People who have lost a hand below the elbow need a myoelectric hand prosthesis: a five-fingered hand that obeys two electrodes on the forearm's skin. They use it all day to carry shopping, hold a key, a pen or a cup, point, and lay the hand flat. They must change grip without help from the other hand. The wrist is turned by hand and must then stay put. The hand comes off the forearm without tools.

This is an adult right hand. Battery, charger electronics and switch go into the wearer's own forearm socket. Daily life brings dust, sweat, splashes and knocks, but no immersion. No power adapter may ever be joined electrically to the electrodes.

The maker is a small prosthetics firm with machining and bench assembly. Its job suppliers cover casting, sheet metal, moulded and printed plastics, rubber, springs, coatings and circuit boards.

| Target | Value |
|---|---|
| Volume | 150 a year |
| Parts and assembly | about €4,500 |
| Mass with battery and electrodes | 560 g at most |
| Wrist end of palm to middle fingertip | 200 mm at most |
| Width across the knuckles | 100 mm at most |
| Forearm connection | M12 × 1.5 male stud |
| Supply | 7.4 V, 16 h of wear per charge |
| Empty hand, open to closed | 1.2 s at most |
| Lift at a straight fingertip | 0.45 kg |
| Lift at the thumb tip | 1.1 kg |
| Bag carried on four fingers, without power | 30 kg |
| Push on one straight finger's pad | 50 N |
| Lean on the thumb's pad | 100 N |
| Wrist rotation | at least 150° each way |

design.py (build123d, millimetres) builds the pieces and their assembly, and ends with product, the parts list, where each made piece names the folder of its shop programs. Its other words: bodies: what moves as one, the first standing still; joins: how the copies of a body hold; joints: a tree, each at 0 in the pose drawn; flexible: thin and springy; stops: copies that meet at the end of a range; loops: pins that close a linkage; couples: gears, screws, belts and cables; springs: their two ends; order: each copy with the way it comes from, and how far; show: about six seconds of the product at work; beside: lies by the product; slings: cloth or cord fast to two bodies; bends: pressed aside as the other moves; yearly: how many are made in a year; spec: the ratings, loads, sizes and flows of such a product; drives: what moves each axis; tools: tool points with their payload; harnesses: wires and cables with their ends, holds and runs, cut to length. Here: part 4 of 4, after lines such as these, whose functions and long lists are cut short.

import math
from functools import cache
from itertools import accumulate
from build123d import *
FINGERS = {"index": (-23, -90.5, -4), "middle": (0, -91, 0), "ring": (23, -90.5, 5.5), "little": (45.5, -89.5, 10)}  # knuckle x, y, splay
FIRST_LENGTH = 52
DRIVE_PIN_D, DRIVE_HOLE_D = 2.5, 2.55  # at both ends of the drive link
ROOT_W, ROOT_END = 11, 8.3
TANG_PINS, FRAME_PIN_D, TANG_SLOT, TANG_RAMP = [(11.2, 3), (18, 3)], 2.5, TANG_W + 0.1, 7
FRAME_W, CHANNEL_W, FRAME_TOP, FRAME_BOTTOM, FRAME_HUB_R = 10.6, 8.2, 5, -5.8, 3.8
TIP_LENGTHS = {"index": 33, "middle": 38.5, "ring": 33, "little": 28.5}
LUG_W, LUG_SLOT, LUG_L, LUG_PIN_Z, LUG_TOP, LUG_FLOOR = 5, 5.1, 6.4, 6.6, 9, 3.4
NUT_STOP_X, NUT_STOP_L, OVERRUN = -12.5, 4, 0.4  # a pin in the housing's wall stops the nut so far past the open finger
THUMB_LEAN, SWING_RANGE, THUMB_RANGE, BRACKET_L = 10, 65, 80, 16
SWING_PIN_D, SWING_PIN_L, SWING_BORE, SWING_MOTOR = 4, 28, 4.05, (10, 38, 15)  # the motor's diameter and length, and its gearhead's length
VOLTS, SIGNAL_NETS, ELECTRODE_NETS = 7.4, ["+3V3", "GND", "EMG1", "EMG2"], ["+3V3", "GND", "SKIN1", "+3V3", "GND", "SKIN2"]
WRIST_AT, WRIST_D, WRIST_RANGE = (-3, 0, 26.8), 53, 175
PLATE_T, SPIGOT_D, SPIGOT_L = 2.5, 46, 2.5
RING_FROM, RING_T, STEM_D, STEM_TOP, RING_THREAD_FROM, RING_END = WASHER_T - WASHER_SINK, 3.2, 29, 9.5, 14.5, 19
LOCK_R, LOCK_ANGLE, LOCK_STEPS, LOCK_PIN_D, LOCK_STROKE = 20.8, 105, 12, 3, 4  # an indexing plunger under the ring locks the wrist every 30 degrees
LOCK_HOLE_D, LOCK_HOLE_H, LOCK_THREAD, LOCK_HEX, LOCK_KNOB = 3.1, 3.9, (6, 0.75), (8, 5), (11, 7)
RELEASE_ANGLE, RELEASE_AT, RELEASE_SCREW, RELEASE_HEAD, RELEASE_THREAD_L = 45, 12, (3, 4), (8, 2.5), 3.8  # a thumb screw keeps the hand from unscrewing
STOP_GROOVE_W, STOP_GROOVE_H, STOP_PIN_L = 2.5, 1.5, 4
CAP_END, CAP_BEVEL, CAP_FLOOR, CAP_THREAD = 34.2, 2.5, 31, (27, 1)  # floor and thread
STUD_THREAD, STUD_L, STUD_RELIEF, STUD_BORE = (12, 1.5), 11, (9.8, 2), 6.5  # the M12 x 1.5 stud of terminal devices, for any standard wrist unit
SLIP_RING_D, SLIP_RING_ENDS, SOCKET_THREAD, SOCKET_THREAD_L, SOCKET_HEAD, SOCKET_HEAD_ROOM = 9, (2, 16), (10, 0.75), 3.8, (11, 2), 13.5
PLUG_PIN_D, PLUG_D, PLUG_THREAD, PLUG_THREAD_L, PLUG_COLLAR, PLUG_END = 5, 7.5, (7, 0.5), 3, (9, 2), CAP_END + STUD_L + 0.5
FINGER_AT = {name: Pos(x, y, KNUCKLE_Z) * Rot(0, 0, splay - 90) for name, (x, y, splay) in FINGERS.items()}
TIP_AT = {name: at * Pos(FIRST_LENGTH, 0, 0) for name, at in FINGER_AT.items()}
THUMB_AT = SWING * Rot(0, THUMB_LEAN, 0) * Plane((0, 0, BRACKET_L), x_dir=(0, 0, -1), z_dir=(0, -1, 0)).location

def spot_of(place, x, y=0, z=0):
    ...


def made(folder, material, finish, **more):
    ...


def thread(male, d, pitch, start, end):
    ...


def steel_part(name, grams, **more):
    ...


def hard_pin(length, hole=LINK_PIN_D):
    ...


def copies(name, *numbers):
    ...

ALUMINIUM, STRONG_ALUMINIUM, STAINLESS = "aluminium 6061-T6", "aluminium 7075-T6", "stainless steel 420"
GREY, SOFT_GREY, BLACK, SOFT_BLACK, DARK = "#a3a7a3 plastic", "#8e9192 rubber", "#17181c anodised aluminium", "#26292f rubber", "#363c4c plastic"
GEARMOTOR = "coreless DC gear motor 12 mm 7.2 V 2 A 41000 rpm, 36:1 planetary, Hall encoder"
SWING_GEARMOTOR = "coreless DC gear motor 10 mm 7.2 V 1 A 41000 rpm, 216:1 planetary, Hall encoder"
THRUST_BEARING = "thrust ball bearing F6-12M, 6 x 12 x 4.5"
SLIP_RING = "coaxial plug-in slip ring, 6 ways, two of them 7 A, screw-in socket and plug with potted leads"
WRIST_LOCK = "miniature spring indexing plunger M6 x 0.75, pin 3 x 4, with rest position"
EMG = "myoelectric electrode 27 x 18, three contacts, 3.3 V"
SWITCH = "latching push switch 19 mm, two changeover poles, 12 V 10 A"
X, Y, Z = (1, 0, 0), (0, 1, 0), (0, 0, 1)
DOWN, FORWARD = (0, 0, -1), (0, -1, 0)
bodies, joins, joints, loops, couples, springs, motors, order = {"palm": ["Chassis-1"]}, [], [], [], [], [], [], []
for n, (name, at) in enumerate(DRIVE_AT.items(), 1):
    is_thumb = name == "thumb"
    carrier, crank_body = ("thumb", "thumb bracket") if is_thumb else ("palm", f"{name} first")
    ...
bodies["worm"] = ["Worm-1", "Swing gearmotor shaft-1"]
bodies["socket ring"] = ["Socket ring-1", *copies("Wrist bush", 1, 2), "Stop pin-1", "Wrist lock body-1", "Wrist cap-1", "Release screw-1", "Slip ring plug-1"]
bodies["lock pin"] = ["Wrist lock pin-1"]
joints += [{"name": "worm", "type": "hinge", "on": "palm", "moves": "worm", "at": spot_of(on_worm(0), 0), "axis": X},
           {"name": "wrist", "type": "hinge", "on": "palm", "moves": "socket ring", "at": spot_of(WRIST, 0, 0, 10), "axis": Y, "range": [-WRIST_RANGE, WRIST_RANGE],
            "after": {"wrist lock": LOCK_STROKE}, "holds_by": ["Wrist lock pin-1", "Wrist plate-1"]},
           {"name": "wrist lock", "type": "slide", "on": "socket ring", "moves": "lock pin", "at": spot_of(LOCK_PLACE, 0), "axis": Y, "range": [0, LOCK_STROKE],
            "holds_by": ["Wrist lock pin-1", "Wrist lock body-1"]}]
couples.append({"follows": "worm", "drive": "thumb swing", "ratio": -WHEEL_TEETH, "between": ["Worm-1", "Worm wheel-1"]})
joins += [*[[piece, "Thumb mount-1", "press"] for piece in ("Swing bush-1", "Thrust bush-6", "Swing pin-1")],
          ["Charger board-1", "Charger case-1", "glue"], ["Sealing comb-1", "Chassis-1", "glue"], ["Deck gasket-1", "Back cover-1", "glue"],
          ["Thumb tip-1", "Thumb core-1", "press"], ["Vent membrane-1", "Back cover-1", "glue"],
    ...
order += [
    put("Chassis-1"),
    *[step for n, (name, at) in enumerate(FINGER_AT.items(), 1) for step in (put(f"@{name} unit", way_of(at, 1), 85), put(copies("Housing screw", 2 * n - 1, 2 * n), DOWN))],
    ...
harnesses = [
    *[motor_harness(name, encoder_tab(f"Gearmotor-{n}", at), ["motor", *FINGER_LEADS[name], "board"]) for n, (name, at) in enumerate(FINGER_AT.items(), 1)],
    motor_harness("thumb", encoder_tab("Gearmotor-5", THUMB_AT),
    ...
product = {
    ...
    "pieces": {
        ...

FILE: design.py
        "Wrist cap": made("wrist_cap", STRONG_ALUMINIUM, BLACK,
                          threads=[thread(False, *CAP_THREAD, (0, 0, RING_THREAD_FROM), (0, 0, RING_END + CAP_THREAD[1])),
                                   thread(False, *PLUG_THREAD, (0, 0, CAP_FLOOR), (0, 0, CAP_FLOOR + PLUG_THREAD_L + 0.8)),
                                   thread(True, *STUD_THREAD, (0, 0, CAP_END + STUD_L), (0, 0, CAP_END + STUD_RELIEF[1]))]),
        "Module case": made("module_case", "PA12", DARK),
        "Module lid": made("module_lid", "PA12", DARK),
        "Signal board": made("signal_board", "FR4", "green plastic"),
        "Charger case": made("charger_case", "PA12", DARK),
        "Charger board": made("charger_board", "FR4", "green plastic"),
        "Gearmotor": steel_part(GEARMOTOR, 14.5),
        "Gearmotor shaft": steel_part(GEARMOTOR, 0.5),
        "Swing gearmotor": steel_part(SWING_GEARMOTOR, 12.5),
        "Swing gearmotor shaft": steel_part(SWING_GEARMOTOR, 2),
        "Thrust bearing shaft washer": steel_part(THRUST_BEARING, 1.3),
        "Thrust bearing housing washer": steel_part(THRUST_BEARING, 0.85),
        "Wrist bush": {"bought": "flanged dry-running polymer bush 14 x 16 x 6", "finish": "dark grey plastic", "material": "PA6-GF30"},
        "Wrist shim": {"bought": "shim washer DIN 988 12 x 18 x 1", "finish": "stainless steel", "material": "stainless steel 304"},
        "Disc spring": {"bought": "disc spring DIN 2093 25 x 12.2 x 0.7", "finish": "stainless steel", "material": "stainless spring steel 301", "flexible": True},
        "Clutch spring": {"bought": "disc spring DIN 2093 12.5 x 6.2 x 0.7", "finish": "stainless steel", "material": "stainless spring steel 301", "flexible": True},
        "Clutch shim": {"bought": "shim washer DIN 988 6 x 12 x 0.5", "finish": "stainless steel", "material": "stainless steel 304"},
        "Wrist lock body": steel_part(WRIST_LOCK, 2, threads=[thread(True, *LOCK_THREAD, (0, 0, 0), (0, 0, 0.1 - RING_T))]),
        "Wrist lock pin": {**steel_part(WRIST_LOCK, 1.3), "finish": "black plastic"},
        "Release screw": {"bought": "knurled thumb screw M3 x 4, head 8", "finish": "stainless steel", "material": "stainless steel 303",
                          "threads": [thread(True, RELEASE_SCREW[0], 0.5, (0, 0, 0), (0, 0, -RELEASE_SCREW[1]))]},
        "Slip ring socket": {"bought": SLIP_RING, "finish": "black plastic", "material": "PBT-GF30", "grams": 2.4,
                             "threads": [thread(True, *SOCKET_THREAD, (0, 0, -PLATE_T - SPIGOT_L), (0, 0, SOCKET_THREAD_L - PLATE_T - SPIGOT_L))]},
        "Slip ring plug": {"bought": SLIP_RING, "finish": "black plastic", "material": "PBT-GF30", "grams": 3,
                           "threads": [thread(True, *PLUG_THREAD, (0, 0, CAP_FLOOR), (0, 0, CAP_FLOOR + PLUG_THREAD_L))]},
        "Vent membrane": {"bought": "self-adhesive ePTFE acoustic vent 11 x 0.3", "finish": "black plastic", "material": "fabric"},
        "Charge jack": {"bought": "JACK 5.5x2.1"},
        "Electrode": {"bought": EMG, "finish": "#44464e plastic", "material": "ABS", "grams": 3.5},
        "Electrode contact": {"bought": EMG, "finish": "polished stainless steel", "material": "titanium grade 2", "grams": 0.3},
        "Electrode mount": {"bought": EMG, "finish": "#a0a4ac plastic", "material": "TPE", "grams": 0.6},
        "Power switch": {"bought": SWITCH, "finish": "black plastic", "material": "PA6", "grams": 11},
        "Switch bezel": {"bought": SWITCH, "finish": "stainless steel", "material": "stainless steel 304", "grams": 3},
        "Battery": {"bought": "lithium polymer battery 2S 7.4 V 650 mAh, with 6 A protection and balancing board and a thermistor insulated from its cells", "finish": "black plastic", "material": "lithium polymer", "grams": 36},
        "Nut stop pin": hard_pin(NUT_STOP_L),
        "Nut pin": hard_pin(LUG_W, DRIVE_PIN_D),
        "Stop pin": hard_pin(STOP_PIN_L),
        "Lever pin": hard_pin(8),
        "Wrist dowel": hard_pin(8),
        "Tip pin": hard_pin(10),
        "Crank pin": hard_pin(ROOT_W, DRIVE_PIN_D),
        "Frame pin": hard_pin(FRAME_W, FRAME_PIN_D),
        "Swing pin": hard_pin(SWING_PIN_L, SWING_PIN_D),
        "Set screw": {"bought": "ISO4026 M2.5x3", "finish": "stainless steel"},
        "Clutch nut": {"bought": "ISO4035 M6x0.5", "finish": "stainless steel"},
        "Middle clip": {"bought": "DIN6799 1.5", "finish": "stainless steel"},
        "Housing screw": {"bought": "ISO10642 M2x6", "finish": "stainless steel"},
        "Front cover screw": {"bought": "ISO10642 M2x6", "finish": "stainless steel"},
        "Clamp screw": {"bought": "ISO10642 M2x8", "finish": "stainless steel"},
        "Lid screw": {"bought": "ISO10642 M2x6", "finish": "stainless steel"},
        "Rear cover screw": {"bought": "ISO10642 M2x8", "finish": "stainless steel"},
        "Wrist screw": {"bought": "ISO10642 M4x10", "finish": "stainless steel"},
        "Bar screw": {"bought": "ISO10642 M3x20", "finish": "stainless steel"},
        "Board screw": {"bought": "ISO4762 M2x4", "finish": "stainless steel"},
        "Palm screw": {"bought": "ISO4762 M2x10", "finish": "stainless steel"},
        "Heel screw": {"bought": "ISO4762 M2x20", "finish": "stainless steel"},
        "Mount screw": {"bought": "ISO4762 M2.5x22", "finish": "stainless steel"},
        "Insert": {"bought": "INSERT M2x4"},
    },
    "bodies": bodies,
    "joins": joins,
    "joints": joints,
    "loops": loops,
    "couples": couples,
    "springs": springs,
    "stops": [*[{"joint": "wrist", "at": way * WRIST_RANGE, "between": ["Stop pin-1", "Wrist plate-1"]} for way in (-1, 1)],
              *[{"joint": "thumb swing", "at": end, "between": ["Swing bracket-1", "Thumb mount-1"]} for end in (0, SWING_RANGE)],
              *[{"joint": "thumb", "at": end, "between": ["Anchor pin-5", "Swing bracket-1"]} for end in (0, THUMB_RANGE)]],
    "slings": [["Gaiter-1", "palm", "thumb"]],
    "bends": [["Gaiter-1", "Swing bracket-1"]],  # the bracket brushes the folds at the end of the swing
    # The swing has 1.7 mN m/A at 0.69 and 1 A, through 216:1 at 70% and a greased 20:1 worm at 31%. Its clutch slips at a knock, and lets a dead hand's grip be opened.
    "drives": [*motors, {"joint": "thumb swing", "by": ["Swing gearmotor-1", "Swing gearmotor shaft-1"], "rated": 1.09, "peak": 1.58, "speed": 57}],
    "tools": [*[{"on": f"{name.capitalize()} tip-1", "at": spot_of(TIP_AT[name], TIP_LENGTHS[name] - 8, 0, 8), "payload_kg": 0.45} for name in FINGERS],
              {"on": "Thumb tip-1", "at": spot_of(THUMB_AT, -82, 0, 15), "payload_kg": 1.1}],
    "harnesses": harnesses,
    "order": order,
    # These hang on their leads until they are built into the wearer's own forearm socket, which is left out
    "beside": ["Module case-1", *copies("Electrode", 1, 2), *copies("Electrode mount", 1, 2), *copies("Electrode contact", *range(1, 7)), "Power switch-1", "Switch bezel-1",
               "Charge jack-1", "Charger case-1", "Battery-1"],
    "show": [{"move": {"index": 52, "middle": 52, "thumb": 61.3, "thumb swing": 11}, "seconds": 1},  # tripod grip
             {"move": {"index": 0, "middle": 0, "thumb": 0, "wrist lock": LOCK_STROKE}, "seconds": 1},
             {"move": {"thumb swing": SWING_RANGE, "wrist": 90}, "seconds": 1},  # flat hand
             {"move": {"wrist lock": 0, **{name: 88 for name in FINGERS}}, "seconds": 1},  # hook grip, with the wrist locked
             {"move": {"index": 65, "thumb swing": 55}, "seconds": 0.5},
             {"move": {"thumb": 69.9}, "seconds": 1},  # key grip: the pad on the index's side
             {"move": {"thumb": 0}, "seconds": 0.9},
             {"move": {"index": 0, "wrist lock": LOCK_STROKE}, "seconds": 0.8},  # pointing
             {"move": {"middle": 0, "ring": 0, "little": 0, "thumb swing": 0, "wrist": 0}, "seconds": 1.1},
             {"move": {"wrist lock": 0}, "seconds": 0.2}],
    "spec": {"grams": 560,
             "volts": VOLTS,
             "mates": [["Wrist cap-1", "M12x1.5"]],
             "loads": [*[{"on": f"Finger frame-{n}", "newtons": 75, "way": DOWN, "at": spot_of(at, FIRST_LENGTH / 2)} for n, at in enumerate(FINGER_AT.values(), 1)],
                       {"on": "Long tip core-1", "newtons": 50, "way": DOWN, "at": spot_of(TIP_AT["middle"], TIP_LENGTHS["middle"] - 8, 0, 8)},
                       {"on": "Thumb core-1", "newtons": 100, "way": Y, "at": spot_of(THUMB_AT, -82, 0, 13)}]},
}
